# Driverless pallet truck for fleet integrators

**Who and why**
- System integrators who put driverless trucks into factories and warehouses need a low-lift pallet truck. It must run by itself, and a worker on foot must be able to take it over.
- Volume: 150 a year.

**Load and pallets**
- Carries 1,500 kg at a load centre of 600 mm.
- Open-based pallets of 1,000 x 1,200 mm (ISO 6780), entered lengthways. Openings are 100 mm high. Pallet stands on site take a fork spread of 685 mm.
- Raises the load at least 100 mm within 5 s.
- Finds its way with a raised load standing up to 1,800 mm above the floor.

**Driving**
- 1.0 m/s empty and 0.8 m/s laden on the level; short 5% ramps laden.
- Turning radius up to 1,600 mm, forks up or down.
- No wider than the 1,000 mm pallet; up to 2,300 mm high.
- Up to 450 kg with its battery, for goods lifts.

**Energy**
- Six hours on a charge: driving half the time, full out and empty back, 30 lifts an hour.
- One person can change the battery by hand (25 kg limit).
- Docks empty at existing 48 V, 30 A chargers. Their three sprung contacts are 8 mm high, at 138, 164 and 190 mm above the floor, give or take 5 mm.

**Safety and place**
- ISO 3691-4, with rated detection of people in both directions of travel.
- Indoors, on smooth concrete.

**Cost**
- Build cost up to €18,000, without large tooling bills.

**Maker**
- A machinery firm with machining, sheet-metal, welding, painting and assembly shops, and outside suppliers of castings, forgings, plastics, extrusions, gears, hydraulics and electronics.

## Design

## What the pallet leaves room for

The opening is 100 mm high, so the lowered forks stand 84 mm high. Each is 55 mm deep and 1,150 mm long, which keeps the tips inside a 1,200 mm pallet. At the load end, everything must fit in those 84 mm when lowered.

With the forks raised, the load axle is 1,132 mm from the drive wheel. The 14.7 kN payload, 600 mm from the heel, puts 2.6 kN on the drive end and 12.2 kN on the rollers, or 6.1 kN a fork.

| Question | Taken | Alternative and why it loses |
|---|---|---|
| Steering | One driven wheel, steered ±90° | Two fixed wheels at different speeds: their axle stays parallel to the load axle, so every turn drags the rollers sideways. Swivelling rollers don't fit the fork |
| Drive wheel's support | Stiff wheel springs, soft casters | Stiff casters take the payload. The wheel keeps 2.4 kN, and a laden ramp needs a friction of 0.54 |
| Lift | Hydraulic cylinder | An electric screw for 17 kN needs its own gearing and holding brake; a standard power pack suits the cost aim better |
| Battery | Lithium iron phosphate, 24 kg | Lead-acid at 35 Wh/kg weighs 69 kg for 2.4 kWh |
| Cover | Vacuum-formed ABS | An injection mould this large is too much tooling for 150 a year |

## Lifting both ends together

One cylinder lifts the fork frame at the heel, guided by four rollers in two mast channels. As the forks rise, links tied to the drive frame turn two cranks. Each crank pushes a rod along its fork, and the rod swings a roller arm down.

- **Rod:** 6.1 kN x 130 / 28.3 mm = 28 kN. The 30 x 6 mm tube, 792 mm between pins, buckles at about 114 kN.
- **Ram:** about 17 kN with friction. On a 40 mm bore that is 13.5 MPa; the relief valve opens at 16 MPa.
- **Power:** 17 kN x 0.04 m/s = 680 W, from a 0.8 kW pack. The 120 mm stroke takes 3 s.
- **Rollers:** two on a rocking bogie in each fork, so each carries about 3 kN.

## Keeping grip without ballast

Ballast would use up the mass limit, so the payload itself loads the wheel. Two springs of 300 N/mm stand over the drive plate; two casters of 30 N/mm steady the sides. The wheel takes 600/660 of the added 2.6 kN, and its load grows from 2.4 to 4.7 kN.

Truck and load weigh 1,880 kg. Rolling resistance of 2% asks 369 N, or 42 N m at the 230 mm wheel. A 5% ramp brings that to 1,291 N and 148 N m. The 0.9 kW motor and 31.9:1 gearbox give 85 N m rated and 250 N m peak, so ramps must be short. At 3,000 rpm the truck would reach 1.13 m/s.

Scrubbing the wheel round on the spot takes about 0.6 x 4,700 N x 0.075 m / 4 = 53 N m. The 400 W steering servo gives 135 N m through 122.5:1. A slewing ring of 80 x 165 mm carries the gearbox. The traction motor stands still above it, so its cables don't twist.

## Six hours from 24 kg of battery

| Load | Average |
|---|---|
| Computer, sensors, controls | 139 W |
| Traction | 125 W |
| Lift | 30 W |
| Brake coil and steering | 24 W |

That is 318 W. A 48 V, 50 Ah pack holds 2,400 Wh; 90% of it lasts 6.8 h. The pack is 108 x 230 x 576 mm and stands upright beside the mast channels, where it adds no length of its own and lifts straight out.

The charging strips are 20 mm high. An 8 mm contact can therefore be 6 mm off.

## Seeing people, and seeing over the load

The navigation lidar's window starts at 2,037 mm, on a mast of 60 x 80 x 5 mm box section. Two safety scanners look out of the front corners at 190 mm.

At a floor friction of 0.3 the laden truck slows on the level by at least 0.73 m/s². From 0.8 m/s, after 0.2 s, it stops in 0.6 m; the protective field is 1.3 m. Ramps are taken at 0.3 m/s.

No such scanner fits a 55 mm fork. The tips carry unrated obstacle lidars, and unmanned travel forks first is held to a monitored 0.3 m/s in marked, fenced zones. A rated radio stop on the right floor plate lets the truck go that way only while it hears that the zone's gates are shut. Once a gate has been open, its sender calls it shut only after someone outside has seen that the zone is empty and pressed a reset button there.

For hand work there is a sprung tiller. In hand mode the truck drives only while it is between 22° and 68° down, and brakes at both ends.

## Making 150 a year

| Pieces | Material | Process and what it asks |
|---|---|---|
| Forks, heel plate, crank lugs | S355 | Laser-cut, some bent; welded, pivots reamed afterwards |
| Skirt, floors, walls, deck | S235 | Laser-cut, all but the floors bent or rolled; tapped or clinch-nut threads |
| Mast | S235 | Sawn box section |
| Roller arms, fork tips | Cast steel | Investment cast; bores or threads cut afterwards |
| Arm pivots, bogie and link pins | 42CrMo4 | Turned, hardened, ground |
| Ring gear, pinion | 42CrMo4 | Turned, hobbed |
| Cover | ABS | Vacuum formed; tapers along the draw |
| Sensor head, hub covers, throttle wings | ABS | Moulded; 3 mm walls, 1.5° draft, 0.6° on bosses |
| Tiller head shells | PA6-GF30 | Moulded, same rules |

Drive gearbox, motors, hydraulics, casters, rollers, battery, scanners and controllers are bought.

## Cables, assembly and access

Slack loops cross to the forks, which move 120 mm, and to the sprung drive plate. Tiller wires pass through its hollow spindle. A steel guard keeps the charging cables out of the wheel well.

The fork frame is set on the ram and the channels are lowered over its rollers. The drive unit follows from above, then electrics, bridge, deck, mast and tiller. The cover slides on from the nose, past the tiller, and six screws hold it. The battery goes in last.

## Check against the brief

The model that follows has neither the two battery packs asked for below nor a rated device that sees past the load. Detection forks first, the battery, the rod eyes and the arm pivots' fatigue life hold up its release.

| Target | Verdict |
|---|---|
| 1,500 kg at 600 mm | To be tested; fork root estimated at 135 MPa; its welds' fatigue life must be worked out |
| Pallet entry, 685 mm spread | Met: 84 mm high in a 100 mm opening, 685 mm |
| Lift 100 mm in 5 s | Time met: 3 s. Height to be tested: the forks rise 120 mm at the heel and about 117 at the rollers, but the first 16 only reach the pallet. That leaves about 101 at the rollers, and sag may take it below 100. The springs alone sink 2,600 / 660 = 3.9 mm at the wheel, or 2.8 at the heel, which leaves about 101 there too. If the test shows less than 100, the lift needs a longer stroke |
| Sees over 1,800 mm | Met: 2,037 mm |
| 1.0 and 0.8 m/s | Met: 1.13 m/s at 3,000 rpm; level driving laden takes 42 of 85 N m |
| Laden 5% ramp | To be tested: needs 0.27 friction and more than rated torque. Climbing nose first, a tall load lightens the wheel: that friction is still to be calculated, and the ramp's length from the motor's heat |
| Turning radius 1,600 mm | Met: 1,363 mm forks up, 1,428 down |
| Width 1,000 mm | Met: 958 mm over the power buttons |
| Height 2,300 mm | Met: 2,080 mm |
| Mass 450 kg | Met: 380 kg rated; my estimate of the parts is nearer 400, to be weighed |
| Six hours | To be tested: 6.8 h calculated, 6.0 h if it charges at 20% |
| Battery 25 kg, changed by hand | Mass met: 24 kg. Change by hand missed: the handle must rise to about 1,390 mm before the pack clears the deck. At shoulder height 24 kg is too much, so it must become two packs of 25 Ah, about 12 kg each, with room found for a second socket, and protection boards that keep a full pack from charging an empty one |
| Charger height ±5 mm | Met: ±6 mm, empty on a level floor. Tyre wear that lowers the nose by 1 mm uses up the margin, so the charging block has upright slots for its screws and is raised as the tyres wear. Its 6 mm of travel make up for 5 mm off the drive tyre's tread: 5 x 1,427 / 1,197 = 6.0 mm. Whether the chargers' voltage suits lithium iron phosphate must be asked of the buyer |
| Take-over on foot | Met: the key gives drive and steering to the tiller |
| ISO 3691-4, people both ways | Missed forks first; nose first to be tested. Until a rated device sees past the load, unmanned travel forks first needs fenced zones, whose gates halt the truck through its radio stop; each site pays for the fences, the gates' senders and their reset buttons. The radio carries past the fence, so only the unrated navigation keeps travel forks first inside it. A rated zone sensor must close that gap, and the buyer has yet to say whether sites take the fences |
| Indoors, smooth concrete | Polyurethane tyres suit it; the friction of 0.3 is to be measured on site |
| €18,000 | Not costed; bought drive and hydraulics, laser-cut frame and formed cover serve it, but a priced parts list must settle it |

These weak spots stay open:
- The rod-eye bushes bear 28,000 / (16 x 30) = 58 MPa, close to the 60 MPa their lining takes. They are wear parts, to be looked at after about two years. A load 10 mm off the middle adds 0.3 kN to one fork and makes that 61 MPa, so pins and eyes must grow before release.
- The roller arms' pivot pins may see about 282 MPa in bending, hence hardened steel. If one breaks, the load drops, so they are 25 mm thick: at 20 mm they would see about 550 MPa, and 550 x (20/25)³ = 282 MPa. Their fatigue life, with the load off the middle, has to be calculated before release. The arm's hub keeps 5 mm round the bush, where half of the pivot's 28.7 kN pulls with 14,350 / (2 x 5 x 40) = 36 MPa. With the forks up, the rod eye passes 14.2 mm from the pin's axis, which leaves 14.2 - 12.5 = 1.7 mm.
- Driven without pauses, the pack lasts only about 4.4 h.
- Six injection moulds must be paid for by 150 trucks a year. Does the buyer count that as a large tooling bill? The answer isn't in yet.

design.py (build123d, millimetres) builds the pieces and their assembly, and ends with product, the parts list, where each made piece names the folder of its shop programs. Its other words: bodies: what moves as one, the first standing still; joins: how the copies of a body hold; joints: a tree, each at 0 in the pose drawn; stops: copies that meet at the end of a range; loops: pins that close a linkage; couples: gears, screws, belts and cables; followers: pushed along until they touch; rolls: how it runs on the floor; springs: their two ends; cables: drawn only; order: each copy with the way it comes from, and how far; show: about six seconds of the product at work; along: threaded on before the wire is fixed; carries: the load of its use; yearly: how many are made in a year; spec: the ratings, loads, sizes and flows of such a product; drives: what moves each axis; tools: tool points with their payload; unit: two parts of one bought reducer or screw. Part 1 of 6:

FILE: design.py
"""Autonomous low-lift pallet truck, 1.5 t. The fork heel is x = 0, the tips point to -x, the truck's right side is -y."""

import functools
from math import acos, asin, atan2, cos, degrees, hypot, pi, radians, sin, tan

from build123d import *


SIDES = (-1, 1)  # right, left
CLINCH = {4: (5.4, 7.9, 2), 6: (8.7, 11, 4)}  # self-clinching nuts by thread: hole, body, height
PRESS = 0.03  # holes for dowels are reamed so much under size

# Forks
FORK_LENGTH, FORK_WIDTH, FORK_DEPTH, FORK_TOP, FORK_SPAN = 1150, 182, 55, 84, 685  # for open-based pallets of 1000 x 1200 (ISO 6780), with openings 100 high
FORK_T, FORK_BEND, LIFT = 6, 16, 120
FORK_Y, FORK_BOTTOM = (FORK_SPAN - FORK_WIDTH) / 2, FORK_TOP - FORK_DEPTH
TIP_LENGTH, TIP_WIDTH, TIP_DROP = 90, 130, 4
TIP_X = TIP_LENGTH - FORK_LENGTH
TIP_BOSSES, TIP_BOSS_Z, TIP_WINDOW = [(-24, -50), (-24, 50)], 62, 76  # lidar in the tip
WINDOW_WIDTH, ROLLER_WINDOW, LEVER_WINDOW = 116, (-944, -780), (-762, -706)  # the bogie can tip 25 degrees with the forks down
RIB_T, RIB_LENGTH, RIB_DEPTH = 6, 660, 42

# Heel plate and what stands on its back
HEEL_HALF, HEEL_TOP, HEEL_T, HEEL_FLANGE = 355, 697, 6, 40
BEAM_Z, BEAM_DEPTH, BEAM_HEIGHT, BEAM_WALL = 200, 40, 120, 5
CHEEK_Y, CHEEK_T, CHEEK_TOP, GUIDE_ZS = 100, 12, 635, (185, 600)
RAM_TOP, RAM_PLATE_T, RAM_PLATE_END, RAM_SEAT = 340, 20, 148, 8
LUG_GAP, LUG_T, LUG_FOOT, LUG_LAND = 64, 15, 240, 4  # two lugs take each crank between them
LUG_PLAY = 3  # beside the welded lugs, where they pass the heel plate
LUG_YS = [s * (LUG_GAP + LUG_T) / 2 for s in SIDES]
LUG_HALF = LUG_GAP / 2 + LUG_T
RIB_Y, BEAM_HALF = LUG_HALF + RIB_T / 2, FORK_Y - LUG_HALF
CAMERA_Z, CAMERA_SCREWS, PALLET_SENSOR_Z = 290, (-52, 52), 118  # the sensor looks at the edge of the pallet's deck

# Load rollers and their linkage
ROLLER_D, ROLLER_WIDTH, ROLLER_PITCH, AXLE_D = 82, 96, 86, 20
BEARING_6204 = (20, 47, 14)
SPACER_TUBE, PULLER_THREAD = (21, 26), 8  # between a roller's inner rings; in the bogie's pins
BOGIE_Y, BOGIE_R, BOGIE_T, BOGIE_BUSH, BOGIE_PAD = 49, 18, 6, 10, 48  # each plate rocks on a lined bush, in a pad as thick as the bush is long: 16 MPa under 1.5 t
ARM_PIVOT, ARM_LENGTH, ARM_LEVER, ARM_LEVER_ANGLE = (-732, 37), 130, 32, 26
ARM_CHEEK, ARM_HUB_D, ARM_EYE_Y = (60, 72), 40, 78
ARM_PIVOT_D, ARM_PIVOT_BORE, ARM_PIVOT_GROOVE = 25, 28, 22  # a pin of 20 would see about 550 MPa
ARM_WEB, ARM_WEB_T, ARM_WEB_R = (-42, -12.5), 36, 6  # the web carries the rod's thrust from the levers out to the bushes
BOGIE_SCREW_Y = (ARM_CHEEK[0] + ARM_EYE_Y) / 2
ARM_TILT = degrees(asin((ROLLER_D / 2 - ARM_PIVOT[1]) / ARM_LENGTH))
BOGIE_AT = (ARM_PIVOT[0] - ARM_LENGTH * cos(radians(ARM_TILT)), ROLLER_D / 2)
ARM_PIN = (ARM_PIVOT[0] + ARM_LEVER * sin(radians(ARM_LEVER_ANGLE + ARM_TILT)), ARM_PIVOT[1] + ARM_LEVER * cos(radians(ARM_LEVER_ANGLE + ARM_TILT)))
CRANK_PIVOT, CRANK_PIN, CRANK_END, LINK_ANCHOR = (38, 94), (75, 58), (196, 155), (190, 220)  # 1.5 t ask 17 kN of the ram at most, friction included
CRANK_TUBE_D, CRANK_TUBE_WALL = 44, 11
CLEVIS_GAP, CLEVIS_T, EYE_T = 31, 10, 30  # two bushes line the whole width of each eye
CLEVIS_HALF, EYE_BUSH = CLEVIS_GAP / 2 + CLEVIS_T, EYE_T / 2
PIN_D, PIN_PLAY, AXLE_PLAY, EYE_BORE, PIVOT_BORE = 16, 0.05, 0.03, 18, 23
ROD_D, ROD_WALL, ROD_EYE_LENGTH, ROD_END_X, ROD_THREAD, ROD_TAP_DEPTH = 30, 6, 90, -28, 20, 50
BOSS_D, BOSS_LENGTH, LOCK_GROOVE = 38, 12.5, (18, 6.2)  # a set screw's tip stands in the groove
CLIP_16, CLIP_20, CLIP_60 = (15.2, 1.0, 2.2), (19, 1.2, 2.6), (57, 2.0, 5.8)  # DIN 471: groove, thickness, width of the back
CLIP_LAND, CLIP_PLAY, AXLE_FLOAT = 1.5, 0.3, 0.5  # beyond a groove; under a circlip; under those of the roller axles
SHIM_PACK = 2  # under each circlip on a weldment lie shim rings DIN 988, from none to 4 mm, picked to leave that play

# Drive body
BODY_HALF, BODY_X, SEAM_X, CLEARANCE, BASE_TOP, DECK_TOP = 470, 55, 178, 50, 250, 826
SIDE_TAPER, CORNER_X, CORNER_R, NOSE_X, NOSE_HALF, NOSE_R = 6, 478, 90, 512, 150, 1000
CORNER_Y = BODY_HALF - (CORNER_X - SEAM_X) * tan(radians(SIDE_TAPER))
SKIRT_T, WALL_T, DECK_T, FLOOR_T = 6, 3, 3, 8
FLOOR_Y, FLOOR_Z, DECK_Z = 182, BASE_TOP - FLOOR_T, DECK_TOP - DECK_T
SLOT_ZS, SLOT_X, SLOT_Y = (184, 230), 365, 290  # the corner lidars look out here
SLIT_TOP, SLIT_YS = 198, ((88, 214), (222, SLOT_Y + 5))  # they scan at 190, through these slits also across the nose up to the charging block
CLOSER_Y, BULKHEAD_Y = 312, 160
FLAP_Z = CHEEK_TOP + LIFT + 30  # the deck's flap leaves room for a finger over the raised cheeks (ISO 13854)
UPRIGHT_X, UPRIGHT_WIDTH, UPRIGHT_Y, UPRIGHT_DEPTH, UPRIGHT_WALL, UPRIGHT_ZS = 67, 87, 118, 36, 12, (80, 800)  # mast channel
GUIDE_D = 62.5  # the rollers have 0.5 of play in the channel
GUIDE_X, BACK_X = UPRIGHT_X + UPRIGHT_WIDTH / 2, UPRIGHT_X + UPRIGHT_WIDTH
UPRIGHT_OUT, UPRIGHT_MID = UPRIGHT_Y + UPRIGHT_DEPTH, sum(UPRIGHT_ZS) / 2
# Screws and dowels stand in lugs beside the channel, off the rollers' track. The lower lug lies where the frame rib backs the plate.
UPRIGHT_LUG, UPRIGHT_LUG_ZS, UPRIGHT_SCREW_PITCH = (20, 25, 100), (170, 640), 70
UPRIGHT_DOWELS, UPRIGHT_DOWEL = [(s * (UPRIGHT_OUT + UPRIGHT_LUG[1] / 2), z) for s in SIDES for z in UPRIGHT_LUG_ZS], (8, 18)
UPRIGHT_SCREWS = [(y, z + up * UPRIGHT_SCREW_PITCH / 2) for y, z in UPRIGHT_DOWELS for up in SIDES]
BACK_T, BACK_TOP, SEAT_T, FRAME_RIB_T = 8, 730, 20, 8
BACK_FACE, SEAT_Z = BACK_X + BACK_T, UPRIGHT_ZS[0] - SEAT_T
TOP_BEAM_T, TOP_BEAM_SCREWS = 10, [(GUIDE_X + s * 18, 768) for s in SIDES]
BEAM_SHIM = (80, 40, 2)  # the top beam is bent so much wider on each side; shims of 0.5 to 3 are picked to fill the gaps
TOP_BEAM_HALF = UPRIGHT_OUT + BEAM_SHIM[2] + TOP_BEAM_T
BRIDGE_Z, BRIDGE_T = 742, 8
BRIDGE_TOP, BRIDGE_SCREWS = BRIDGE_Z + BRIDGE_T, [(y, 690) for y in (-95, -35, 35, 95)]
DECK_SCREWS = [(x, s * 450) for s in SIDES for x in (85, 155)]
BATTERY_XS, BATTERY_YS = (62, 170), (192, 422)  # its case holds three rows of five 50 Ah cells of 39 x 148 x 95, with the protection board beside them
BATTERY_PLAY, GUIDE_BAR, GUIDE_LEAD = 1, (3, 40, 150), 60
CONTROL_YS, WELL_T, WELL_ZS, WELL_TONGUE = (195, 427), 4, (305, 760), 140
BATTERY_Y, WELL_YS = sum(BATTERY_YS) / 2, [y + s * (BATTERY_PLAY + WELL_T) for s, y in zip(SIDES, BATTERY_YS)]
SOCKET_X, SOCKET_Y, SOCKET_HEIGHT = 132, 311, 40
SOCKET_SCREWS = [(186, SOCKET_Y - 45), (186, SOCKET_Y + 45)]
CYLINDER_BORE, CYLINDER_SCREWS = 40, [(GUIDE_X + x, y) for x in (-24, 24) for y in (-44, 44)]
PUMP_AT, PUMP_SCREWS = (332, 335), [(332, 277), (332, 393)]
CORNER_LIDAR, CORNER_LIDAR_EARS = (427, 354), (-50, 50)
SCANNER_SIDE, SCANNER_R, SCANNER_ZS = 80, 12, (-87, -42, 8)  # a safety scanner of 80 x 80 x 95: its head's end, its shoulder and its base, from the floor plate's top
LIMIT_LAP = 2  # at each end of the stroke the ram plate's leading edge has passed its switch's middle by so much
LIMIT_SENSORS = [(-40, RAM_TOP + z) for z in (LIMIT_LAP, RAM_PLATE_T + LIFT - LIMIT_LAP)]
HOSE_HOLE, LOOP_HOLE = (45, 310), (-70, 280)

# Controls on the compartment's sides as (x, z), the key on the deck as (x, y)
POWER_BUTTON, SERVICE_SOCKET, KEY_AT = (123, 706), (120, 436), (105, -300)
PILOT_LAMPS, SIDE_BUTTONS = [(100, 533), (140, 533)], [(120, 484), (120, 380)]
POWER_DEPTH, PLUG_WINDOW = 22, ((88, 152), (360, 555))  # the control plate is open behind the side controls, for their plugs
DATA_PLATE = (76, 216, 80, 182)
# The strips are the truck's foremost parts, with nothing beside them: a charger's sprung contacts, 8 high, may stand 6 above or below their middles.
CHARGER_HALF, CHARGER_ZS, CHARGER_X, CHARGER_R, STRIP_PITCH, STRIP_SIZE = 90, (116, 212), 563, 22, 26, (128, 20, 8)
CHARGER_Z, STRIP_PROUD, STRIP_STUDS = sum(CHARGER_ZS) / 2, 2, (-45, 45)
STRIP_ZS = [CHARGER_Z + k * STRIP_PITCH for k in (-1, 0, 1)]
CHARGER_SCREWS = [(s * 78, CHARGER_Z + z) for s in SIDES for z in (-18, 18)]
CHARGER_RISE = 6  # the block can be raised so much as the tyres wear
EDGE_ZS, EDGE_T = (56, 82), 15  # safety edge
EDGE_LEAD_X, EDGE_HOLE, EDGE_GROMMET = 378, (340, -428), (13, 7)  # its lead leaves its right end and rises through the floor plate, outside the wheel well
GUARD_T, GUARD_ZS = 3, (120, 272)  # a wall between the steered gear case and the charging cables
GUARD_TIES, FLOOR_TIES = [(y, 215) for y in (-10, 14, 36, 54)] + [(y, 244) for y in (70, 115, 160)], [(x, y) for x in (250, 440) for y in (238, 270)]  # holes for their ties

# Blue cover
COVER_T, COVER_X, COVER_EDGE_R, COVER_BLEND, COVER_FALL = 4.5, SEAM_X + 1, 16, 10, 1.5
SHOULDER_Y, SHOULDER_Z = 290, 835
# The crown's sections: height, half width at the seam, half width at the front, front
CROWN = [(822, 324, 236, 486), (840, 272, 196, 460), (856, 224, 162, 445), (869, 168, 124, 433), (876, 96, 76, 418)]
STOP_AT, STOP_TILT = (414, 362, 819), (13, 4)
RECESS_HALF, RECESS_TOP, RECESS_DEPTH, RECESS_SPREAD = 280, 570, 8, 80
LIGHT_Z, LIGHT_HEIGHT, LIGHT_HALF, LIGHT_T = 700, 28, 320, 5
COVER_SCREW_X, COVER_SCREW_ZS, LIP_T = 190, (275, 523, 771), 3
NECK_SLOT, CROWN_BACK_T, CROWN_SCREWS = 114, 2, [(164, s * 120) for s in SIDES]  # by this slot the cover draws off past the tiller
CROWN_VENTS, CROWN_VENT_SIZE = [(16 * k, 848) for k in range(-9, 10)], (20, 5)

# Drive and steering unit
STEER_X, WHEEL_D, WHEEL_WIDTH, WHEEL_SCREW_CIRCLE = 335, 230, 75, 84
WHEEL_Z = WHEEL_D / 2
LAY_Y, HELICAL_RATIO, BEVEL_RATIO = 70, 76 / 17, 50 / 7
MODULE, RING_TEETH, PINION_TEETH, ENCODER_TEETH, BACKLASH, GEARHEAD_RATIO = 2, 105, 30, 21, 0.15, 35
PINION_Y, ENCODER_Y = -MODULE * (RING_TEETH + PINION_TEETH) / 2, MODULE * (RING_TEETH + ENCODER_TEETH) / 2
RING_Z, RING_FACE, RING_SCREW_CIRCLE = 286, 20, 160
# The servo steers 90 degrees each way. Past that, a dog on the ring gear runs under a limit switch, and then against a pin.
DOG_R, DOG_WIDTH, DOG_T, DOG_HALF, DOG_SCREW_ANGLE = 94, 18, 10, 24, 6
STEER_LIMIT, STEER_STOP, STEER_PIN = 96, 104, (12, 40)
STEER_GAP, LIFT_GAP = 1.5, 2  # of the M12 switches, which assure 3.2 on a target of 12 x 12 (IEC 60947-5-2)
SLEW_Z, SLEW_BORE, SLEW_D, SLEW_CIRCLES = RING_Z + RING_FACE + 2, 80, 165, (98, 148)
SLEW_TOP, SLEW_RECESS, SLEW_PLAY = SLEW_Z + 24, 5, 0.04  # the outer ring is centred in the plate, on the motor's axis
PLATE_Z, PLATE_T = SLEW_TOP - SLEW_RECESS, 20
PLATE_TOP = PLATE_Z + PLATE_T
MOTOR_FLANGE, MOTOR_PILOT, MOTOR_CIRCLE, MOTOR_SHAFT = 110, 95, 130, 19  # servo flange 110
GEARHEAD_FLANGE, GEARHEAD_PILOT, GEARHEAD_CIRCLE, GEARHEAD_SHAFT = 76, 50, 88, 20
ENCODER_PILOT, ENCODER_CIRCLE, ENCODER_SHAFT = 36, 68, 10
POST_Y, POST_D, SLEEVE_D, SLEEVE_BORE, SLEEVE_LENGTH, POST_BUSH = 210, 30, 54, 34, 200, 30
# The drive wheel's springs are stiff (300 N/mm each) and the casters' soft, so the payload goes to the wheel: 2.4 kN empty, 4.7 kN laden.
DROOP, BUMP, SPRING_D, SPRING_WIRE, SPRING_COILS, SPRING_FREE, SPRING_FITTED, SPRING_SEAT_T = 2, 12, 64, 12, 5, 115, 112, 8
BUMP_TUBE = (31, 38)
SLEEVE_Z = BASE_TOP + DROOP
SLEEVE_TOP, SPRING_Z = SLEEVE_Z + SLEEVE_LENGTH, BRIDGE_Z - SPRING_FITTED
CASTER_Y, CASTER_D, CASTER_WIDTH, CASTER_TRAIL, CASTER_SCREWS = 259, 100, 40, 32, [(x, y) for x in (-40, 40) for y in (-37, 37)]
CASTER_HEAD, CASTER_T, CASTER_TRAVEL, CASTER_POT, CASTER_SPRING_ZS = 126, 6, 15, 52, (141, 216)
CASTER_TOP = CASTER_HEAD + CASTER_TRAVEL + 2 * CASTER_T

# Electrics behind the cover: middle (across, height) and size (across, high, deep)
DEVICES = {"Computer": ((-311, 675), (160, 125, 55)), "PLC": ((-311, 535), (160, 90, 50)), "Network switch": ((-311, 335), (156, 40, 50)),
           "Main fuse": ((311, 350), (100, 36, 40)), "Main contactor": ((311, 460), (70, 80, 58)),
           "Converter 24 V": ((311, 590), (130, 75, 36)), "Converter 12 V": ((311, 700), (90, 60, 28)),
           "Traction drive": ((-58, 575), (76, 150, 55)), "Steering drive": ((58, 575), (66, 120, 42)),
           "Key relay": ((311, 526), (90, 36, 30)), "Safety controller": ((0, 416), (170, 80, 40))}
EAR, EAR_T = 14, 3
BOARD_AT, BOARD_SIZE, BOARD_T, BOARD_SPACER = (-311, 420), (130, 80), 1.6, 10
BOARD_HOLES = [(x * (BOARD_SIZE[0] / 2 - 5), y * (BOARD_SIZE[1] / 2 - 5)) for x in (-1, 0, 1) for y in SIDES]
BOARD_PLUGS = {"supply": (-52, 0), "PLC supply": (-42, 31), "PLC": (-20, 31), "contactor": (20, 31), "safety": (42, 31),
               "switch supply": (-42, -31), "drive": (-20, -31), "valve": (20, -31), "pump": (42, -31), "brake": (56, 0)}
BOARD_PEGS = {3: [(-58.2, -3.2), (-45.8, -3.2)], 1.45: [(-45.5, 34.4), (-47.5, -27.6)]}  # holes for the pegs of the three supply headers
IMU_AT = (225, 90)
STOP_RECEIVER_AT = (330, -354)  # on the right floor plate; it hears the gates of the fenced zones
STOP_RECEIVER_SCREWS = [(STOP_RECEIVER_AT[0], STOP_RECEIVER_AT[1] + s * 48) for s in SIDES]

# Mast, head and screen
MAST_X, MAST_DEPTH, MAST_WIDTH, MAST_WALL, MAST_R, MAST_TOP = 110, 60, 80, 5, 8, 1897
MAST_FRONT, MAST_BACK = MAST_X + MAST_DEPTH / 2, MAST_X - MAST_DEPTH / 2
FOOT_T, FOOT_SIZE, FOOT_SCREWS, CABLE_WAY = 12, (84, 140), [(MAST_X + x, y) for x in (-26, 26) for y in (-56, 56)], 44
MAST_STRIPS, MAST_STRIP_T, MAST_STRIP_WIDTH = {"long": (850, 1686), "short": (1798, 1890)}, 6, 66
HEAD_X, HEAD_PLATE_T, HEAD_WALL, HEAD_TOP = 100, 6, 3, 2027
HEAD_Z = MAST_TOP + HEAD_PLATE_T
HEAD_ROWS = [(HEAD_Z, 197, 161), (1962, 194, 158), (HEAD_TOP, 176, 144)]  # height, length, width
HEAD_R, HEAD_STANDOFF, HEAD_SCREWS = 14, 110, [(HEAD_X + x, y) for x in (-76, 76) for y in (-56, 56)]  # standoffs
VENT_XS, VENT_Z, VENT_SIZE, VENT_ANGLE = (66, 88, 110, 132), 1992, (32, 6), 62
HEAD_PANEL, HEAD_PANEL_DEPTH = ((-56, 56), (1912, 2014)), 0.5  # sunk into the head's front
SOUND_SLOTS, SOUND_SLOT_SIZE = [(0, z) for z in (1930, 1940, 1950)], (56, 4)
LIDAR_X, LIDAR_D, HEIGHT, LIDAR_CIRCLE = 106, 88, 2080, 64
SPEAKER_AT, RADIO_AT, LOOP_ZS = (160, 0), (48, 0), (1914, 1950)  # speaker and radio
LAMP_X, LAMP_Z, LAMP_D, LAMP_TILT, LAMP_ARM_T, LAMP_ARM_SCREWS, LAMP_CABLE_Z = 226, 1850, 60, 18, 3, (160, 184), 1872
SCREEN_HALF, SCREEN_ZS, SCREEN_TOP_X, SCREEN_LEAN, SCREEN_T = 140, (1243, 1508), 216, 9, 2
SCREEN_Z, SCREEN_CABLE_Z = sum(SCREEN_ZS) / 2, SCREEN_ZS[0] + 70
SCREEN_WINDOW, SCREEN_PANEL = (218, 137), (252, 172, 30)  # 10.1 inch panel
SCREEN_SCREWS = [(y, SCREEN_Z + z) for y in (-22, 22) for z in (-90, 90)]
PANEL_SCREWS, FACE_SCREWS = [(x, y) for x in (-100, 100) for y in (-78, 78)], (-70, 70)

# Tiller
TILLER_X, HUB_Z, HUB_D, HUB_HALF, NECK_D, NECK_ZS = 350, 965, 130, 53, 110, (864, 886)
TILLER_LEAN, TILLER_DOWN, TILLER_SWIVEL, HEAD_LEAN = 6.5, 75, 90, 22
TILLER_HALF, TILLER_T, TILLER_LUG, KNEE, TILLER_ROOT, TILLER_DEPTHS = 25, 3, 20, 256, 62, (74, 42)
HUB_SCREWS = [(-27, -19), (6, -36)]
FOOT_CHEEK_Y, FOOT_CHEEK_T, STOP_PIN_D, SWIVEL_PIN, SWIVEL_PIN_DEPTH = 26.5, 10, 10, (8, 24), 18
HOUSING_D, HOUSING_TOP, HOUSING_CIRCLE, BEARING_6912, SPINDLE_BORE = 112, 856, 130, (60, 85, 13), 24
SPINDLE_END, SPIGOT_D, STOP_PIN_R, GAS_SPRING_TOP = 698, 38, 49, (-5, 215)
# A V in the housing's rim lifts a tappet as the tiller swivels. The tappet holds the arm down, clear of the screen, and the gas spring centres the tiller on the V.
CAM_SLOPE, CAM_DEPTH, CAM_END, TAPPET_R, TAPPET_D, TAPPET_BUSH = 16, 16, 10, 45, 12, (14, 20)
SPUR_LENGTH, SPUR_ANGLE, SPUR_NOSE, SPUR_T, TILLER_HUB_D = 51, 218, 6, 8, 30  # the arm's spur stands on the tappet
UPPER_BEARING_TOP = HOUSING_TOP - CAM_DEPTH - 2
TILLER_SWITCH, FLAG_R, DRIVE_ZONE = (-29, 0), 35, (22, 68)  # the arm's flag covers the switch only so far down; in hand mode the truck brakes above, below or with a broken lead
FLAG_INSET = 6  # degrees; the switch answers so far before the flag's edge reaches its middle
FLAG_GAP, SWITCH_LENGTH = 1, 22  # 0.5 to 1.5 with the arm's end float; the switch assures 2.4
# The head's sections: along it from the knee, width, thickness, corner radius
POD_ROWS = [(-10, 62, 60, 8), (60, 68, 64, 16), (130, 84, 68, 22), (205, 96, 72, 24), (285, 96, 78, 24), (360, 90, 82, 24)]
PLASTIC_T, DRAFT, BOSS_DRAFT = 3, 1.5, 0.6  # of all mouldings
GRIP_D, POD_BUTTONS, BUTTON_FACE = 28, [(s * 15, z) for s in SIDES for z in (222, 258)], -39.5
TONGUE_ZS, TONGUE_T, TONGUE_SCREWS = (10, 138), 6, [(s * 11, z) for s in SIDES for z in (24, 124)]
SHELL_SCREWS, UNIT_SCREWS = [(s * y, z) for s in SIDES for y, z in ((24, 165), (168, 216), (29, 281))], [(s * 14, 306) for s in SIDES]
GRIP_PATH = [(280, 30), (280, 168, 55), (178, 168, 50), (92, 20)]
THROTTLE_AT, THROTTLE_D, THROTTLE_SHAFT, BELLY_LENGTH, BELLY_TRAVEL = 334, 58, 10, 24, 4


# ---------------------------------------------------------------- outlines and common features

PLANES = {"x": Plane.YZ, "y": Plane.XZ, "z": Plane.XY}
WAYS = {"x": Vector(1, 0, 0), "y": Vector(0, 1, 0), "z": Vector(0, 0, 1)}
CUT = Mode.SUBTRACT


def across(axis, at):
    """The sketch plane square to an axis. Its coordinates are (y, z), (x, z) or (x, y)."""
    return PLANES[axis].offset(-at if axis == "y" else at)


def track(points, closed=True):
    """Lines through corners (u, v) or (u, v, radius), with an arc at each corner that has a radius."""
    spots, turns = [Vector(*p[:2]) for p in points], []
    for k, spot in enumerate(spots):
        if len(points[k]) < 3 or not closed and k in (0, len(spots) - 1):
            turns.append((spot, None, spot))
            continue
        back, on, radius = (spots[k - 1] - spot).normalized(), (spots[(k + 1) % len(spots)] - spot).normalized(), points[k][2]
        half = acos(back.dot(on)) / 2
        turns.append((spot + back * (radius / tan(half)), spot + (back + on).normalized() * (radius / sin(half) - radius), spot + on * (radius / tan(half))))
    edges = []
    for k, (start, middle, end) in enumerate(turns):
        if middle is not None:
            edges.append(Edge.make_three_point_arc(start, middle, end))
        following = turns[(k + 1) % len(turns)][0]
        if (closed or k + 1 < len(turns)) and (following - end).length > 1e-6:
            edges.append(Edge.make_line(end, following))
    return Wire(edges)


def outline(points):
    return Face(track(points))


def inset(points, by):
    """An open run of corners, moved square to itself toward its left."""
    spots, moved = [Vector(*p[:2]) for p in points], []
    lefts = [Vector(0, 0, 1).cross((b - a).normalized()) for a, b in zip(spots, spots[1:])]
    for k, spot in enumerate(spots):
        before, after = lefts[max(k - 1, 0)], lefts[min(k, len(lefts) - 1)]
        new = spot + (before + after) * (by / (1 + before.dot(after)))
        moved.append((new.X, new.Y, *(r - by * (1 if before.cross(after).Z > 0 else -1) for r in points[k][2:])))
    return moved


def bent(points, thickness):
    """The section of a bent sheet that lies to the left of a run of corners."""
    return outline(points + inset(points, thickness)[::-1])


def channel(half, top, bottom, thickness, radius):
    """The section of a U whose back lies at top and whose legs end at bottom."""
    way = 1 if top > bottom else -1
    return bent([(way * half, bottom), (way * half, top, radius), (-way * half, top, radius), (-way * half, bottom)], thickness)


def lobes(*circles):
    """The taut outline round circles (u, v, radius), listed counter-clockwise."""
    pairs = list(zip(circles, circles[1:] + circles[:1]))
    normals = [atan2(b[1] - a[1], b[0] - a[0]) - acos((a[2] - b[2]) / hypot(b[0] - a[0], b[1] - a[1])) for a, b in pairs]
    rim = lambda circle, angle: Vector(circle[0] + circle[2] * cos(angle), circle[1] + circle[2] * sin(angle))
    edges = []
    for k, (a, b) in enumerate(pairs):
        sweep_angle = (normals[k] - normals[k - 1]) % (2 * pi)
        edges.append(Edge.make_three_point_arc(*(rim(a, normals[k - 1] + sweep_angle * f) for f in (0, 0.5, 1))))
        edges.append(Edge.make_line(rim(a, normals[k]), rim(b, normals[k])))
    return Face(Wire(edges))


def polar(radius, angle, about=(0, 0)):
    return (about[0] + radius * cos(radians(angle)), about[1] + radius * sin(radians(angle)))


def circle_of(diameter, count, first=0, about=(0, 0)):
    return [polar(diameter / 2, first + 360 * k / count, about) for k in range(count)]


def turned(point, angle):
    """A point (u, v), turned counter-clockwise about the origin."""
    return polar(hypot(*point[:2]), degrees(atan2(point[1], point[0])) + angle) + tuple(point[2:])


def prism(axis, face, start, end, mode=Mode.ADD):
    """Extrudes an outline along an axis."""
    extrude(across(axis, start) * face, amount=abs(end - start), dir=WAYS[axis] * (1 if end > start else -1), mode=mode)


def block(xs, ys, zs, radius=0, mode=Mode.ADD):
    corner = (radius,) if radius else ()
    prism("z", outline([(xs[0], ys[0], *corner), (xs[1], ys[0], *corner), (xs[1], ys[1], *corner), (xs[0], ys[1], *corner)]), *zs, mode)


def window(axis, us, vs, radius, start, end):
    prism(axis, outline([(us[0], vs[0], radius), (us[1], vs[0], radius), (us[1], vs[1], radius), (us[0], vs[1], radius)]), start, end, CUT)


def barrel(axis, diameter, start, end, spots=((0, 0),), mode=Mode.ADD):
    with Locations(across(axis, (start + end) / 2)), Locations(*spots):
        Cylinder(diameter / 2, abs(end - start), mode=mode)


def holes(axis, diameter, start, end, spots=((0, 0),)):
    barrel(axis, diameter, start, end, spots, CUT)


def cones(axis, diameter, start, end, spots=((0, 0),), mode=Mode.ADD):
    """Drafted bosses or wells. They have this diameter at start, and widen toward end."""
    radii = (diameter / 2, diameter / 2 + abs(end - start) * tan(radians(BOSS_DRAFT)))
    with Locations(across(axis, (start + end) / 2)), Locations(*spots):
        Cone(*radii[::1 if (end > start) == (axis != "y") else -1], abs(end - start), mode=mode)


def hollowed(form, *rooms):
    """A shell: its outer form less its rooms and openings."""
    with BuildPart() as part:
        add(form)
        for room in rooms:
            add(room, mode=CUT)
    return part.part


def countersinks(axis, size, face, inward, spots):
    """Seats for ISO 10642 heads."""
    radius = 1.12 * size
    with Locations(across(axis, face + inward * (radius - 1) / 2)), Locations(*spots):
        Cone(*((radius, 1) if inward * (-1 if axis == "y" else 1) > 0 else (1, radius)), radius - 1, mode=CUT)


def spin(profile, axis=Axis.Z, mode=Mode.ADD):
    """Revolves a profile of (radius, place along the axis)."""
    revolve((Plane.XZ if axis == Axis.Z else Plane.XY) * outline(profile), axis, mode=mode)


def ring(bore, outside, start, end, lead=0.0):
    """The profile of a tube whose four edges are chamfered by lead."""
    a, b = bore / 2, outside / 2
    if not lead:
        return [(a, start), (b, start), (b, end), (a, end)]
    inside = [(a + lead, end), (a, end - lead), (a, start + lead), (a + lead, start)] if bore else [(0, end), (0, start)]
    return [(b - lead, start), (b, start + lead), (b, end - lead), (b - lead, end), *inside]


def gear_outline(teeth):
    """Involute teeth of 20 degrees, the first on +x."""
    pitch = MODULE * teeth / 2
    base, tip, root = pitch * cos(radians(20)), pitch + MODULE, pitch - 1.25 * MODULE
    involute = lambda r: tan(acos(min(base / r, 1))) - acos(min(base / r, 1))
    half = lambda r: degrees((pi * MODULE / 2 - BACKLASH) / (2 * pitch) + involute(pitch) - involute(r))
    edges = []
    for k in range(teeth):
        middle, following = 360 * k / teeth, 360 * (k + 1) / teeth
        start = max(base, root)
        radii = (start, (start + tip) / 2, tip)
        up, down = [polar(r, middle - half(r)) for r in radii], [polar(r, middle + half(r)) for r in radii[::-1]]
        feet = [polar(root, middle - half(start)), polar(root, middle + half(start)), polar(root, following - half(start))]
        edges += [Edge.make_three_point_arc(*up), Edge.make_line(up[-1], down[0]), Edge.make_three_point_arc(*down), Edge.make_line(feet[1], feet[2])]
        if start > root:
            edges += [Edge.make_line(feet[0], up[0]), Edge.make_line(down[-1], feet[1])]
    return Face(Wire(edges))


def side_y(x):
    """Half the body's width where its sides close in."""
    return BODY_HALF - (x - SEAM_X) * tan(radians(SIDE_TAPER))


def front_x(y):
    """The body's front between nose and corner."""
    return NOSE_X - (NOSE_X - CORNER_X) * (y - NOSE_HALF) / (CORNER_Y - NOSE_HALF)


def round_the_nose(*tail):
    """The body's plan, counter-clockwise from the right side. tail: the left side's corners behind the front corner."""
    left = [(NOSE_X, NOSE_HALF, NOSE_R), (CORNER_X, CORNER_Y, CORNER_R), *tail]
    return [(p[0], -p[1], *p[2:]) for p in left[::-1]] + left


def side_plane(side, x, z):
    """A spot on the body's side, where it closes in."""
    return Plane((x, side * side_y(x), z), z_dir=(sin(radians(SIDE_TAPER)), side * cos(radians(SIDE_TAPER)), 0))


EDGE_LEAD = side_plane(-1, EDGE_LEAD_X, sum(EDGE_ZS) / 2).location
BASE_PLAN = round_the_nose((SEAM_X, BODY_HALF, 100), (BODY_X, BODY_HALF))


def ears(name):
    """The two screw holes of a unit on a mounting plate, as (y, z)."""
    (y, z), (width, _, _) = DEVICES[name]
    return [(y + s * (width + EAR) / 2, z) for s in SIDES]


# ---------------------------------------------------------------- fork frame

def make_fork():
    half, (pivot_x, pivot_z) = FORK_WIDTH / 2, ARM_PIVOT
    with BuildPart() as part:
        with BuildSketch(across("x", TIP_X)):
            add(channel(half, FORK_TOP, FORK_BOTTOM, FORK_T, FORK_BEND))
        extrude(amount=-TIP_X)
        lobe = outline([(pivot_x - 50, FORK_BOTTOM), (pivot_x - 16, pivot_z - 21, 20), (pivot_x + 16, pivot_z - 21, 20), (pivot_x + 50, FORK_BOTTOM)])
        for side in SIDES:
            prism("y", lobe, side * (half - FORK_T), side * half)
        for xs in (ROLLER_WINDOW, LEVER_WINDOW):
            window("z", xs, (-WINDOW_WIDTH / 2, WINDOW_WIDTH / 2), 10, FORK_TOP - FORK_T, FORK_TOP)
        holes("y", ARM_PIVOT_D, -half, half, [ARM_PIVOT])
        holes("y", 14, -half, half, [(round(BOGIE_AT[0]), 45)])  # to inspect the bogie's pins
    return part.part


def tip_body(wall=0.0, below=0.0):
    """The tip's outer form or its hollow, with the root at x = 0."""
    with BuildPart() as body:
        for x, half, top, radius in ((0, FORK_WIDTH / 2, FORK_TOP, FORK_BEND), (-TIP_LENGTH, TIP_WIDTH / 2, FORK_TOP - TIP_DROP, FORK_BEND - 4)):
            with BuildSketch(across("x", x)):
                corner = [(half - wall, FORK_BOTTOM - below), (half - wall, top - wall, radius - wall)]
                add(outline(corner + [(-p[0], *p[1:]) for p in corner[::-1]]))
        loft(ruled=True)
        if wall:
            split(bisect_by=across("x", wall - TIP_LENGTH))
        else:
            fillet(body.faces().sort_by(Axis.X)[0].edges().sort_by(Axis.Z)[1:], 5)
    return body.part


def tip_room():
    with BuildPart() as room:
        add(tip_body(FORK_T, 2))
        prism("x", outline([(-TIP_WINDOW / 2, FORK_BOTTOM - 2), (TIP_WINDOW / 2, FORK_BOTTOM - 2), (TIP_WINDOW / 2, TIP_BOSS_Z - 2, 6), (-TIP_WINDOW / 2, TIP_BOSS_Z - 2, 6)]),
              -TIP_LENGTH - 1, 10 - TIP_LENGTH)  # the lidar looks out here
        holes("z", 13, TIP_BOSS_Z, FORK_TOP, TIP_BOSSES)
    return room.part


def make_fork_tip():
    with BuildPart() as part:
        add(tip_body())
        add(tip_room(), mode=CUT)
        holes("z", 5, TIP_BOSS_Z, TIP_BOSS_Z + 14, TIP_BOSSES)
    return part.part


def make_fork_rib():
    """It goes in after fork and lugs are welded, and is clamped to its lug wherever that stands."""
    top = FORK_TOP - FORK_T
    with BuildPart() as part:
        with BuildSketch(Plane.XZ):
            add(outline([(0, top - RIB_DEPTH), (0, top), (-RIB_LENGTH, top), (-RIB_LENGTH, top - RIB_DEPTH / 2), (120 - RIB_LENGTH, top - RIB_DEPTH)]))
        extrude(amount=RIB_T / 2, both=True)
    return part.part


def make_pivot_boss():
    with BuildPart() as part:
        spin(ring(ARM_PIVOT_D, BOSS_D, 0, BOSS_LENGTH, 0.5))
        holes("x", 6, 0, BOSS_D / 2, [(0, BOSS_LENGTH / 2)])
    return part.part


HEEL_CABLE, HEEL_GROMMET = (FORK_Y - 74, 64), (16, 11)  # where the tip lidar's cables leave the fork


def make_heel_plate():
    with BuildPart() as part:
        with BuildSketch(across("z", FORK_BOTTOM)):
            add(bent([(HEEL_FLANGE, HEEL_HALF), (0, HEEL_HALF, 2 * HEEL_T + 2), (0, -HEEL_HALF, 2 * HEEL_T + 2), (HEEL_FLANGE, -HEEL_HALF)], HEEL_T))
        extrude(amount=HEEL_TOP - FORK_BOTTOM)
        for side in SIDES:
            block((0, HEEL_T), (side * FORK_Y - LUG_HALF - LUG_PLAY, side * FORK_Y + LUG_HALF + LUG_PLAY), (0, FORK_TOP - FORK_T), mode=CUT)  # for the lugs' feet and the push rod
            holes("x", HEEL_GROMMET[0], 0, HEEL_T, [(side * HEEL_CABLE[0], HEEL_CABLE[1])])
        holes("y", AXLE_D + 2, -HEEL_HALF, HEEL_HALF, [CRANK_PIVOT])  # the long shaft goes in here
        window("x", (-38, 38), (CAMERA_Z - 11, CAMERA_Z + 11), 6, 0, HEEL_T)
        holes("x", 4.5, 0, HEEL_T, [(y, CAMERA_Z) for y in CAMERA_SCREWS])
        countersinks("x", 4, 0, 1, [(y, CAMERA_Z) for y in CAMERA_SCREWS])
        holes("x", 12, 0, HEEL_T, [(0, PALLET_SENSOR_Z)])
    return part.part


def heel_box(half):
    with BuildPart() as part:
        with BuildSketch(Plane.XZ):
            RectangleRounded(BEAM_DEPTH, BEAM_HEIGHT, 2 * BEAM_WALL)
            RectangleRounded(BEAM_DEPTH - 2 * BEAM_WALL, BEAM_HEIGHT - 2 * BEAM_WALL, BEAM_WALL, mode=CUT)
        extrude(amount=half, both=True)
        holes("z", 5, -BEAM_HEIGHT / 2, 0)  # vent for welding
    return part.part


def make_heel_beam():
    """Between the inner lugs. It leads the forks' moment to the guide cheeks by torsion."""
    return heel_box(BEAM_HALF)


def make_lug_spacer():
    return heel_box(LUG_GAP / 2)


def make_guide_cheek():
    (low, high), beam_x, beam_top, end = GUIDE_ZS, HEEL_T + BEAM_DEPTH, BEAM_Z + BEAM_HEIGHT / 2, RAM_PLATE_END - 4
    with BuildPart() as part:
        with BuildSketch(Plane.XZ):
            add(outline([(HEEL_T, beam_top), (beam_x, beam_top), (beam_x, low - 35), (end, low - 35, 30), (end, RAM_TOP + 60, 40), (90, RAM_TOP + 140, 60),
                         (90, high - 60, 30), (end, high - 25, 25), (end, CHEEK_TOP, 30), (HEEL_T, CHEEK_TOP)]))
            with Locations(*[(GUIDE_X, z) for z in GUIDE_ZS]):
                Circle(AXLE_D / 2, mode=CUT)
        extrude(amount=CHEEK_T / 2, both=True)
    return part.part


def make_ram_plate():
    with BuildPart() as part:
        with BuildSketch():
            add(outline([(HEEL_T, -CHEEK_Y), (RAM_PLATE_END, -CHEEK_Y), (RAM_PLATE_END, CHEEK_Y), (HEEL_T, CHEEK_Y)]))
            with Locations((GUIDE_X, 0)):
                Circle(13.5 / 2, mode=CUT)
        extrude(amount=RAM_PLATE_T)
    return part.part


def make_crank_lug():
    """A knee in one piece: its foot runs through the heel plate and on under the fork's top, its leg closes the heel beam's end."""
    (x, z), under, back, top = CRANK_PIVOT, FORK_TOP - FORK_T, HEEL_T + BEAM_DEPTH + LUG_LAND, BEAM_Z + BEAM_HEIGHT / 2 + 2 * LUG_LAND
    with BuildPart() as part:
        with BuildSketch(Plane.XZ):
            add(outline([(-LUG_FOOT, under), (-LUG_FOOT, under - 16), (-LUG_FOOT / 3, FORK_BOTTOM, 100), (x - 8, FORK_BOTTOM, 30), (x + 24, z - 20, 30), (x + 24, z + 14, 20),
                         (back, z + 30, 20), (back, top, 4), (HEEL_T, top), (HEEL_T, under)]))
            with Locations(CRANK_PIVOT):
                Circle(AXLE_D / 2, mode=CUT)
        extrude(amount=LUG_T / 2, both=True)
    return part.part


# ---------------------------------------------------------------- linkage

def from_crank(point):
    return (point[0] - CRANK_PIVOT[0], point[1] - CRANK_PIVOT[1])


CRANK_HALF, PIVOT_BUSH, CRANK_BUSH = LUG_GAP / 2 - 1, 40, 25
LINK_LENGTH = hypot(LINK_ANCHOR[0] - CRANK_END[0], LINK_ANCHOR[1] - CRANK_END[1])
ROD_START = ARM_PIN[0] + ROD_EYE_LENGTH


def make_crank_tube():
    with BuildPart() as part:
        spin(ring(PIVOT_BORE, CRANK_TUBE_D, -CRANK_HALF, CRANK_HALF))
    return part.part


def make_crank_plate():
    with BuildPart() as part:
        with BuildSketch(Plane.XZ):
            add(lobes((0, 0, 30), (*from_crank(CRANK_PIN), 18), (*from_crank(CRANK_END), 18)))
            Circle(CRANK_TUBE_D / 2 + 0.15, mode=CUT)
            with Locations(from_crank(CRANK_PIN), from_crank(CRANK_END)):
                Circle(PIN_D / 2, mode=CUT)
        extrude(amount=CLEVIS_T / 2, both=True)
    return part.part


def make_link():
    with BuildPart() as part:
        with BuildSketch(Plane.XZ):
            add(lobes((0, 0, 17), (LINK_LENGTH, 0, 17)))
            with Locations((0, 0), (LINK_LENGTH, 0)):
                Circle(EYE_BORE / 2, mode=CUT)
        extrude(amount=EYE_T / 2, both=True)
    return part.part


def make_rod_eye():
    """Cranked, so that it passes between the arm's pivot and the fork's top."""
    top = CRANK_PIN[1] + ROD_D / 2 - ARM_PIN[1]
    with BuildPart() as part:
        with BuildSketch(Plane.XZ):
            Circle(14)
            add(outline([(0, -12), (35, -12, 40), (70, top - ROD_D, 40), (ROD_EYE_LENGTH, top - ROD_D), (ROD_EYE_LENGTH, top), (0, top)]))
            Circle(EYE_BORE / 2, mode=CUT)
        extrude(amount=EYE_T / 2, both=True)
    return part.part


def make_push_rod():
    with BuildPart() as part:
        spin(ring(ROD_D - 2 * ROD_WALL, ROD_D, 0, round(ROD_END_X - ROD_START, 1)))
        holes("z", ROD_THREAD, 0, ROD_TAP_DEPTH)  # M20 x 1.5
    return part.part


LEVER_AT = polar(ARM_LEVER, 90 - ARM_LEVER_ANGLE)


def roller_arm_casting():
    """About its pivot, with the bogie's pin on -x."""
    hub, (inner, outer), (front, back), half = ARM_HUB_D / 2, ARM_CHEEK, ARM_WEB, ARM_WEB_T / 2
    with BuildPart() as part:
        for side in SIDES:
            prism("y", lobes((0, 0, hub), (-ARM_LENGTH, 0, hub - 1)), side * inner, side * outer)
            barrel("y", 2 * hub - 2, side * inner, side * ARM_EYE_Y, [(-ARM_LENGTH, 0)])
            barrel("y", 2 * hub - 2, side * CLEVIS_HALF, side * inner)
        prism("y", lobes((0, 0, hub), (22, 0, 8), (*LEVER_AT, 14), (front + ARM_WEB_R, half - ARM_WEB_R, ARM_WEB_R)), -CLEVIS_HALF, CLEVIS_HALF)
        prism("y", outline([(front, -half, ARM_WEB_R), (0, -half), (0, half), (front, half, ARM_WEB_R)]), -inner, inner)
        window("z", (back, 2 * ARM_LEVER), (-CLEVIS_GAP / 2, CLEVIS_GAP / 2), ARM_WEB_R, -hub, 2 * ARM_LEVER)
    return part.part


def make_roller_arm():
    outer = ARM_CHEEK[1]
    with BuildPart() as part:
        add(roller_arm_casting())
        holes("y", ARM_PIVOT_BORE, -outer, outer)
        holes("y", PIN_D, -CLEVIS_HALF, CLEVIS_HALF, [LEVER_AT])
        holes("y", AXLE_D, -ARM_EYE_Y, ARM_EYE_Y, [(-ARM_LENGTH, 0)])
        holes("z", 6, -ARM_HUB_D / 2, 0, [(-ARM_LENGTH, s * BOGIE_SCREW_Y) for s in SIDES])
    return part.part


def make_bogie_plate():
    """With its inner face at z = 0. Its ends are stepped down, so that the axles' circlips pass the arm."""
    half = ROLLER_PITCH / 2
    with BuildPart() as part:
        with BuildSketch():
            add(lobes((-half, 0, BOGIE_R), (half, 0, BOGIE_R)))
        extrude(amount=BOGIE_BUSH)
        for side in SIDES:
            block((side * BOGIE_PAD / 2, side * ROLLER_PITCH), (-half, half), (BOGIE_T, BOGIE_BUSH), mode=CUT)
        holes("z", PIVOT_BORE, 0, BOGIE_BUSH)
        holes("z", AXLE_D, 0, BOGIE_T, [(-half, 0), (half, 0)])
    return part.part


def shaft_end(diameter, at, way, clip=None):
    """A pin's end, from its flank to the axis. With a circlip, the groove begins at 'at'."""
    r = diameter / 2
    if not clip:
        return [(r, at - way), (r - 0.6, at), (0, at)]
    groove, end = at + way * (clip[1] + 0.1), at + way * (clip[1] + 0.1 + CLIP_LAND)
    return [(r, at), (clip[0] / 2, at), (clip[0] / 2, groove), (r, groove), (r, end - way * 0.6), (r - 0.5, end), (0, end)]


def plain_pin(diameter, half, clip=None, grooves=(), groove=LOCK_GROOVE[0]):
    with BuildPart() as part:
        spin(shaft_end(diameter, half, 1, clip) + shaft_end(diameter, -half, -1, clip)[::-1])
        for z in grooves:
            spin(ring(groove, diameter + 2, z - LOCK_GROOVE[1] / 2, z + LOCK_GROOVE[1] / 2), mode=CUT)
    return part.part

SHAFT_HALF, PIVOT_SCREW_YS = FORK_Y + LUG_HALF + SHIM_PACK + CLIP_PLAY, [s * (FORK_WIDTH / 2 - FORK_T - BOSS_LENGTH / 2) for s in SIDES]
BOGIE_PIN_Y, AXLE_HALF, PIN_GROOVE = (BOGIE_Y + ARM_EYE_Y) / 2, BOGIE_Y + BOGIE_T + AXLE_FLOAT, CLEVIS_HALF + SHIM_PACK + CLIP_PLAY


def make_long_shaft():
    return plain_pin(AXLE_D - PIN_PLAY, SHAFT_HALF, CLIP_20)


def make_arm_pivot():
    return plain_pin(ARM_PIVOT_D - PIN_PLAY, FORK_WIDTH / 2, grooves=PIVOT_SCREW_YS, groove=ARM_PIVOT_GROOVE)


def make_bogie_pin():
    """With the forks raised, a screw in its thread draws it out."""
    with BuildPart() as part:
        add(plain_pin(AXLE_D - PIN_PLAY, BOGIE_PIN_Y - BOGIE_Y, grooves=[BOGIE_SCREW_Y - BOGIE_PIN_Y]))
        holes("z", PULLER_THREAD, BOGIE_Y - BOGIE_PIN_Y, BOGIE_PIN_Y - BOGIE_Y)
    return part.part


def make_roller_axle():
    """It slides through plates, bearings and spacer by hand."""
    return plain_pin(AXLE_D - AXLE_PLAY, AXLE_HALF, CLIP_20)


def make_roller_spacer():
    half = ROLLER_WIDTH / 2 - BEARING_6204[2]
    with BuildPart() as part:
        spin(ring(*SPACER_TUBE, -half, half))
    return part.part


def make_link_pin():
    with BuildPart() as part:
        spin([(0, CLEVIS_HALF + 3), (10, CLEVIS_HALF + 3), (10.5, CLEVIS_HALF + 2.5), (10.5, CLEVIS_HALF), ((PIN_D - PIN_PLAY) / 2, CLEVIS_HALF),
              *shaft_end(PIN_D - PIN_PLAY, -PIN_GROOVE, -1, CLIP_16)])
    return part.part


# ---------------------------------------------------------------- drive frame

def make_skirt():
    slope, front = tan(radians(SIDE_TAPER)), (NOSE_X - CORNER_X) / (CORNER_Y - NOSE_HALF)
    with BuildPart() as part:
        with BuildSketch(across("z", CLEARANCE)):
            add(bent(BASE_PLAN, SKIRT_T))
        extrude(amount=BASE_TOP - CLEARANCE)
        for side in SIDES:
            (ax, ay), (bx, by) = (SLOT_X, side_y(SLOT_X)), (front_x(SLOT_Y), SLOT_Y)
            slot = [(ax - 20 * slope, ay - 20), (bx - 20, by - 20 * front), (bx + 20, by + 20 * front), (bx + 20, ay + 20), (ax + 20 * slope, ay + 20)]
            prism("z", outline([(x, side * y) for x, y in slot]), *SLOT_ZS, CUT)
            for ys in SLIT_YS:
                inner, outer = ([(front_x(y) + out, side * (y + out * front * (y > NOSE_HALF))) for out in (-25, 25)] for y in ys)
                prism("z", outline(inner + outer[::-1]), SLOT_ZS[0], SLIT_TOP, CUT)
        holes("x", 6, NOSE_X - SKIRT_T, NOSE_X, CHARGER_SCREWS)
        holes("x", 13, NOSE_X - SKIRT_T, NOSE_X, [(0, z) for z in STRIP_ZS])
        with Locations(EDGE_LEAD):
            Cylinder(5, 3 * SKIRT_T, mode=CUT)
    return part.part


def floor_plate(side):
    """One of the two plates on which the electrics stand. The drive unit turns between them."""
    with BuildPart() as part:
        with BuildSketch():
            add(outline(inset(BASE_PLAN, SKIRT_T)))
            with Locations((0, side * FLOOR_Y)):
                Rectangle(2 * NOSE_X, BODY_HALF, align=(Align.MIN, Align.MIN if side > 0 else Align.MAX), mode=Mode.INTERSECT)
        extrude(amount=FLOOR_T)
        (x, y), half = CORNER_LIDAR, SCANNER_SIDE / 2 + 1
        window("z", (x - half, x + half), (side * y - half, side * y + half), SCANNER_R + 1, 0, FLOOR_T)
        holes("z", 5, 0, FLOOR_T, [(x, side * y + ear) for ear in CORNER_LIDAR_EARS])
        holes("z", 13.5, 0, FLOOR_T, [(STEER_X, side * POST_Y)])  # wide, so that the post can be set true to its sleeve
        if side > 0:
            holes("z", 8, 0, FLOOR_T, PUMP_SCREWS)
            holes("z", 6, 0, FLOOR_T, SOCKET_SCREWS)
            holes("z", 10, 0, FLOOR_T, FLOOR_TIES)
        else:
            holes("z", EDGE_GROMMET[0], 0, FLOOR_T, [EDGE_HOLE])
            holes("z", 4, 0, FLOOR_T, STOP_RECEIVER_SCREWS)
    return part.part


def make_left_floor():
    return floor_plate(1)


def make_right_floor():
    return floor_plate(-1)


def make_frame_rib():
    """Cut away over the caster. It ends behind the corner lidar's line of sight."""
    with BuildPart() as part:
        with BuildSketch(Plane.XZ):
            add(outline([(UPRIGHT_X, SEAT_Z), (STEER_X - 125, SEAT_Z, 20), (STEER_X - 70, 150, 40), (CORNER_X, 150), (CORNER_X, FLOOR_Z), (UPRIGHT_X, FLOOR_Z)]))
        extrude(amount=FRAME_RIB_T / 2, both=True)
    return part.part


def make_cable_guard():
    """Across the ends of the frame ribs. With the skirt it makes a duct, in which the charging cables are tied to it."""
    wide, narrow, step, (low, high) = FLOOR_Y + FRAME_RIB_T / 2, FLOOR_Y - 3, FLOOR_Z - 3, GUARD_ZS
    left = [(wide, low, 10), (wide, step), (narrow, step), (narrow, high, 10)]
    with BuildPart() as part:
        with BuildSketch(Plane.YZ):
            add(outline(left + [(-p[0], *p[1:]) for p in left[::-1]]))
            with Locations(*GUARD_TIES):
                Circle(3, mode=CUT)
        extrude(amount=GUARD_T)
    return part.part


def make_back_plate():
    with BuildPart() as part:
        with BuildSketch(Plane.YZ):
            add(outline([(-FLOOR_Y, SEAT_Z), (FLOOR_Y, SEAT_Z), (FLOOR_Y, BACK_TOP, 10), (-FLOOR_Y, BACK_TOP, 10)]))
        extrude(amount=BACK_T)
        holes("x", 9, 0, BACK_T, UPRIGHT_SCREWS)
        holes("x", UPRIGHT_DOWEL[0] - PRESS, 0, BACK_T, UPRIGHT_DOWELS)
        holes("x", 8, 0, BACK_T, BRIDGE_SCREWS)
        holes("x", 12, 0, BACK_T, LIMIT_SENSORS)
        holes("x", 4, 0, BACK_T, ears("Traction drive") + ears("Steering drive") + ears("Safety controller"))
        holes("x", 36, 0, BACK_T, [HOSE_HOLE, LOOP_HOLE])
    return part.part


def make_cylinder_seat():
    with BuildPart() as part:
        block((UPRIGHT_X, BACK_X), (-FLOOR_Y, FLOOR_Y), (0, SEAT_T))
        holes("z", 8, 0, SEAT_T, CYLINDER_SCREWS)
    return part.part


def make_base_closer():
    with BuildPart() as part:
        with BuildSketch(Plane.YZ):
            Rectangle(BODY_HALF - SKIRT_T - CLOSER_Y, FLOOR_Z - CLEARANCE, align=(Align.CENTER, Align.MIN))
        extrude(amount=SKIRT_T)
    return part.part


def clevis_ys(side):
    """The middles of the two plates that take an eye between them."""
    return [side * FORK_Y + s * (CLEVIS_GAP + CLEVIS_T) / 2 for s in SIDES]


def make_link_lug():
    top = FLOOR_Z - LINK_ANCHOR[1]
    with BuildPart() as part:
        with BuildSketch(Plane.XZ):
            add(outline([(-30, top), (-16, -18, 14), (16, -18, 14), (30, top)]))
            Circle(PIN_D / 2, mode=CUT)
        extrude(amount=CLEVIS_T / 2, both=True)
    return part.part


def make_caster_bracket():
    with BuildPart() as part:
        prism("y", channel(70, 0, FLOOR_Z - CASTER_TOP, FLOOR_T, 2 * FLOOR_T + 2), -50, 50)
        holes("z", 8, 0, FLOOR_T, CASTER_SCREWS)
        holes("z", CASTER_POT + 1, 0, FLOOR_T)
        window("z", (-13, 13), (POST_Y - CASTER_Y - 20, POST_Y - CASTER_Y + 13), 10, 0, FLOOR_T)  # lets a key reach the post's screw
    return part.part
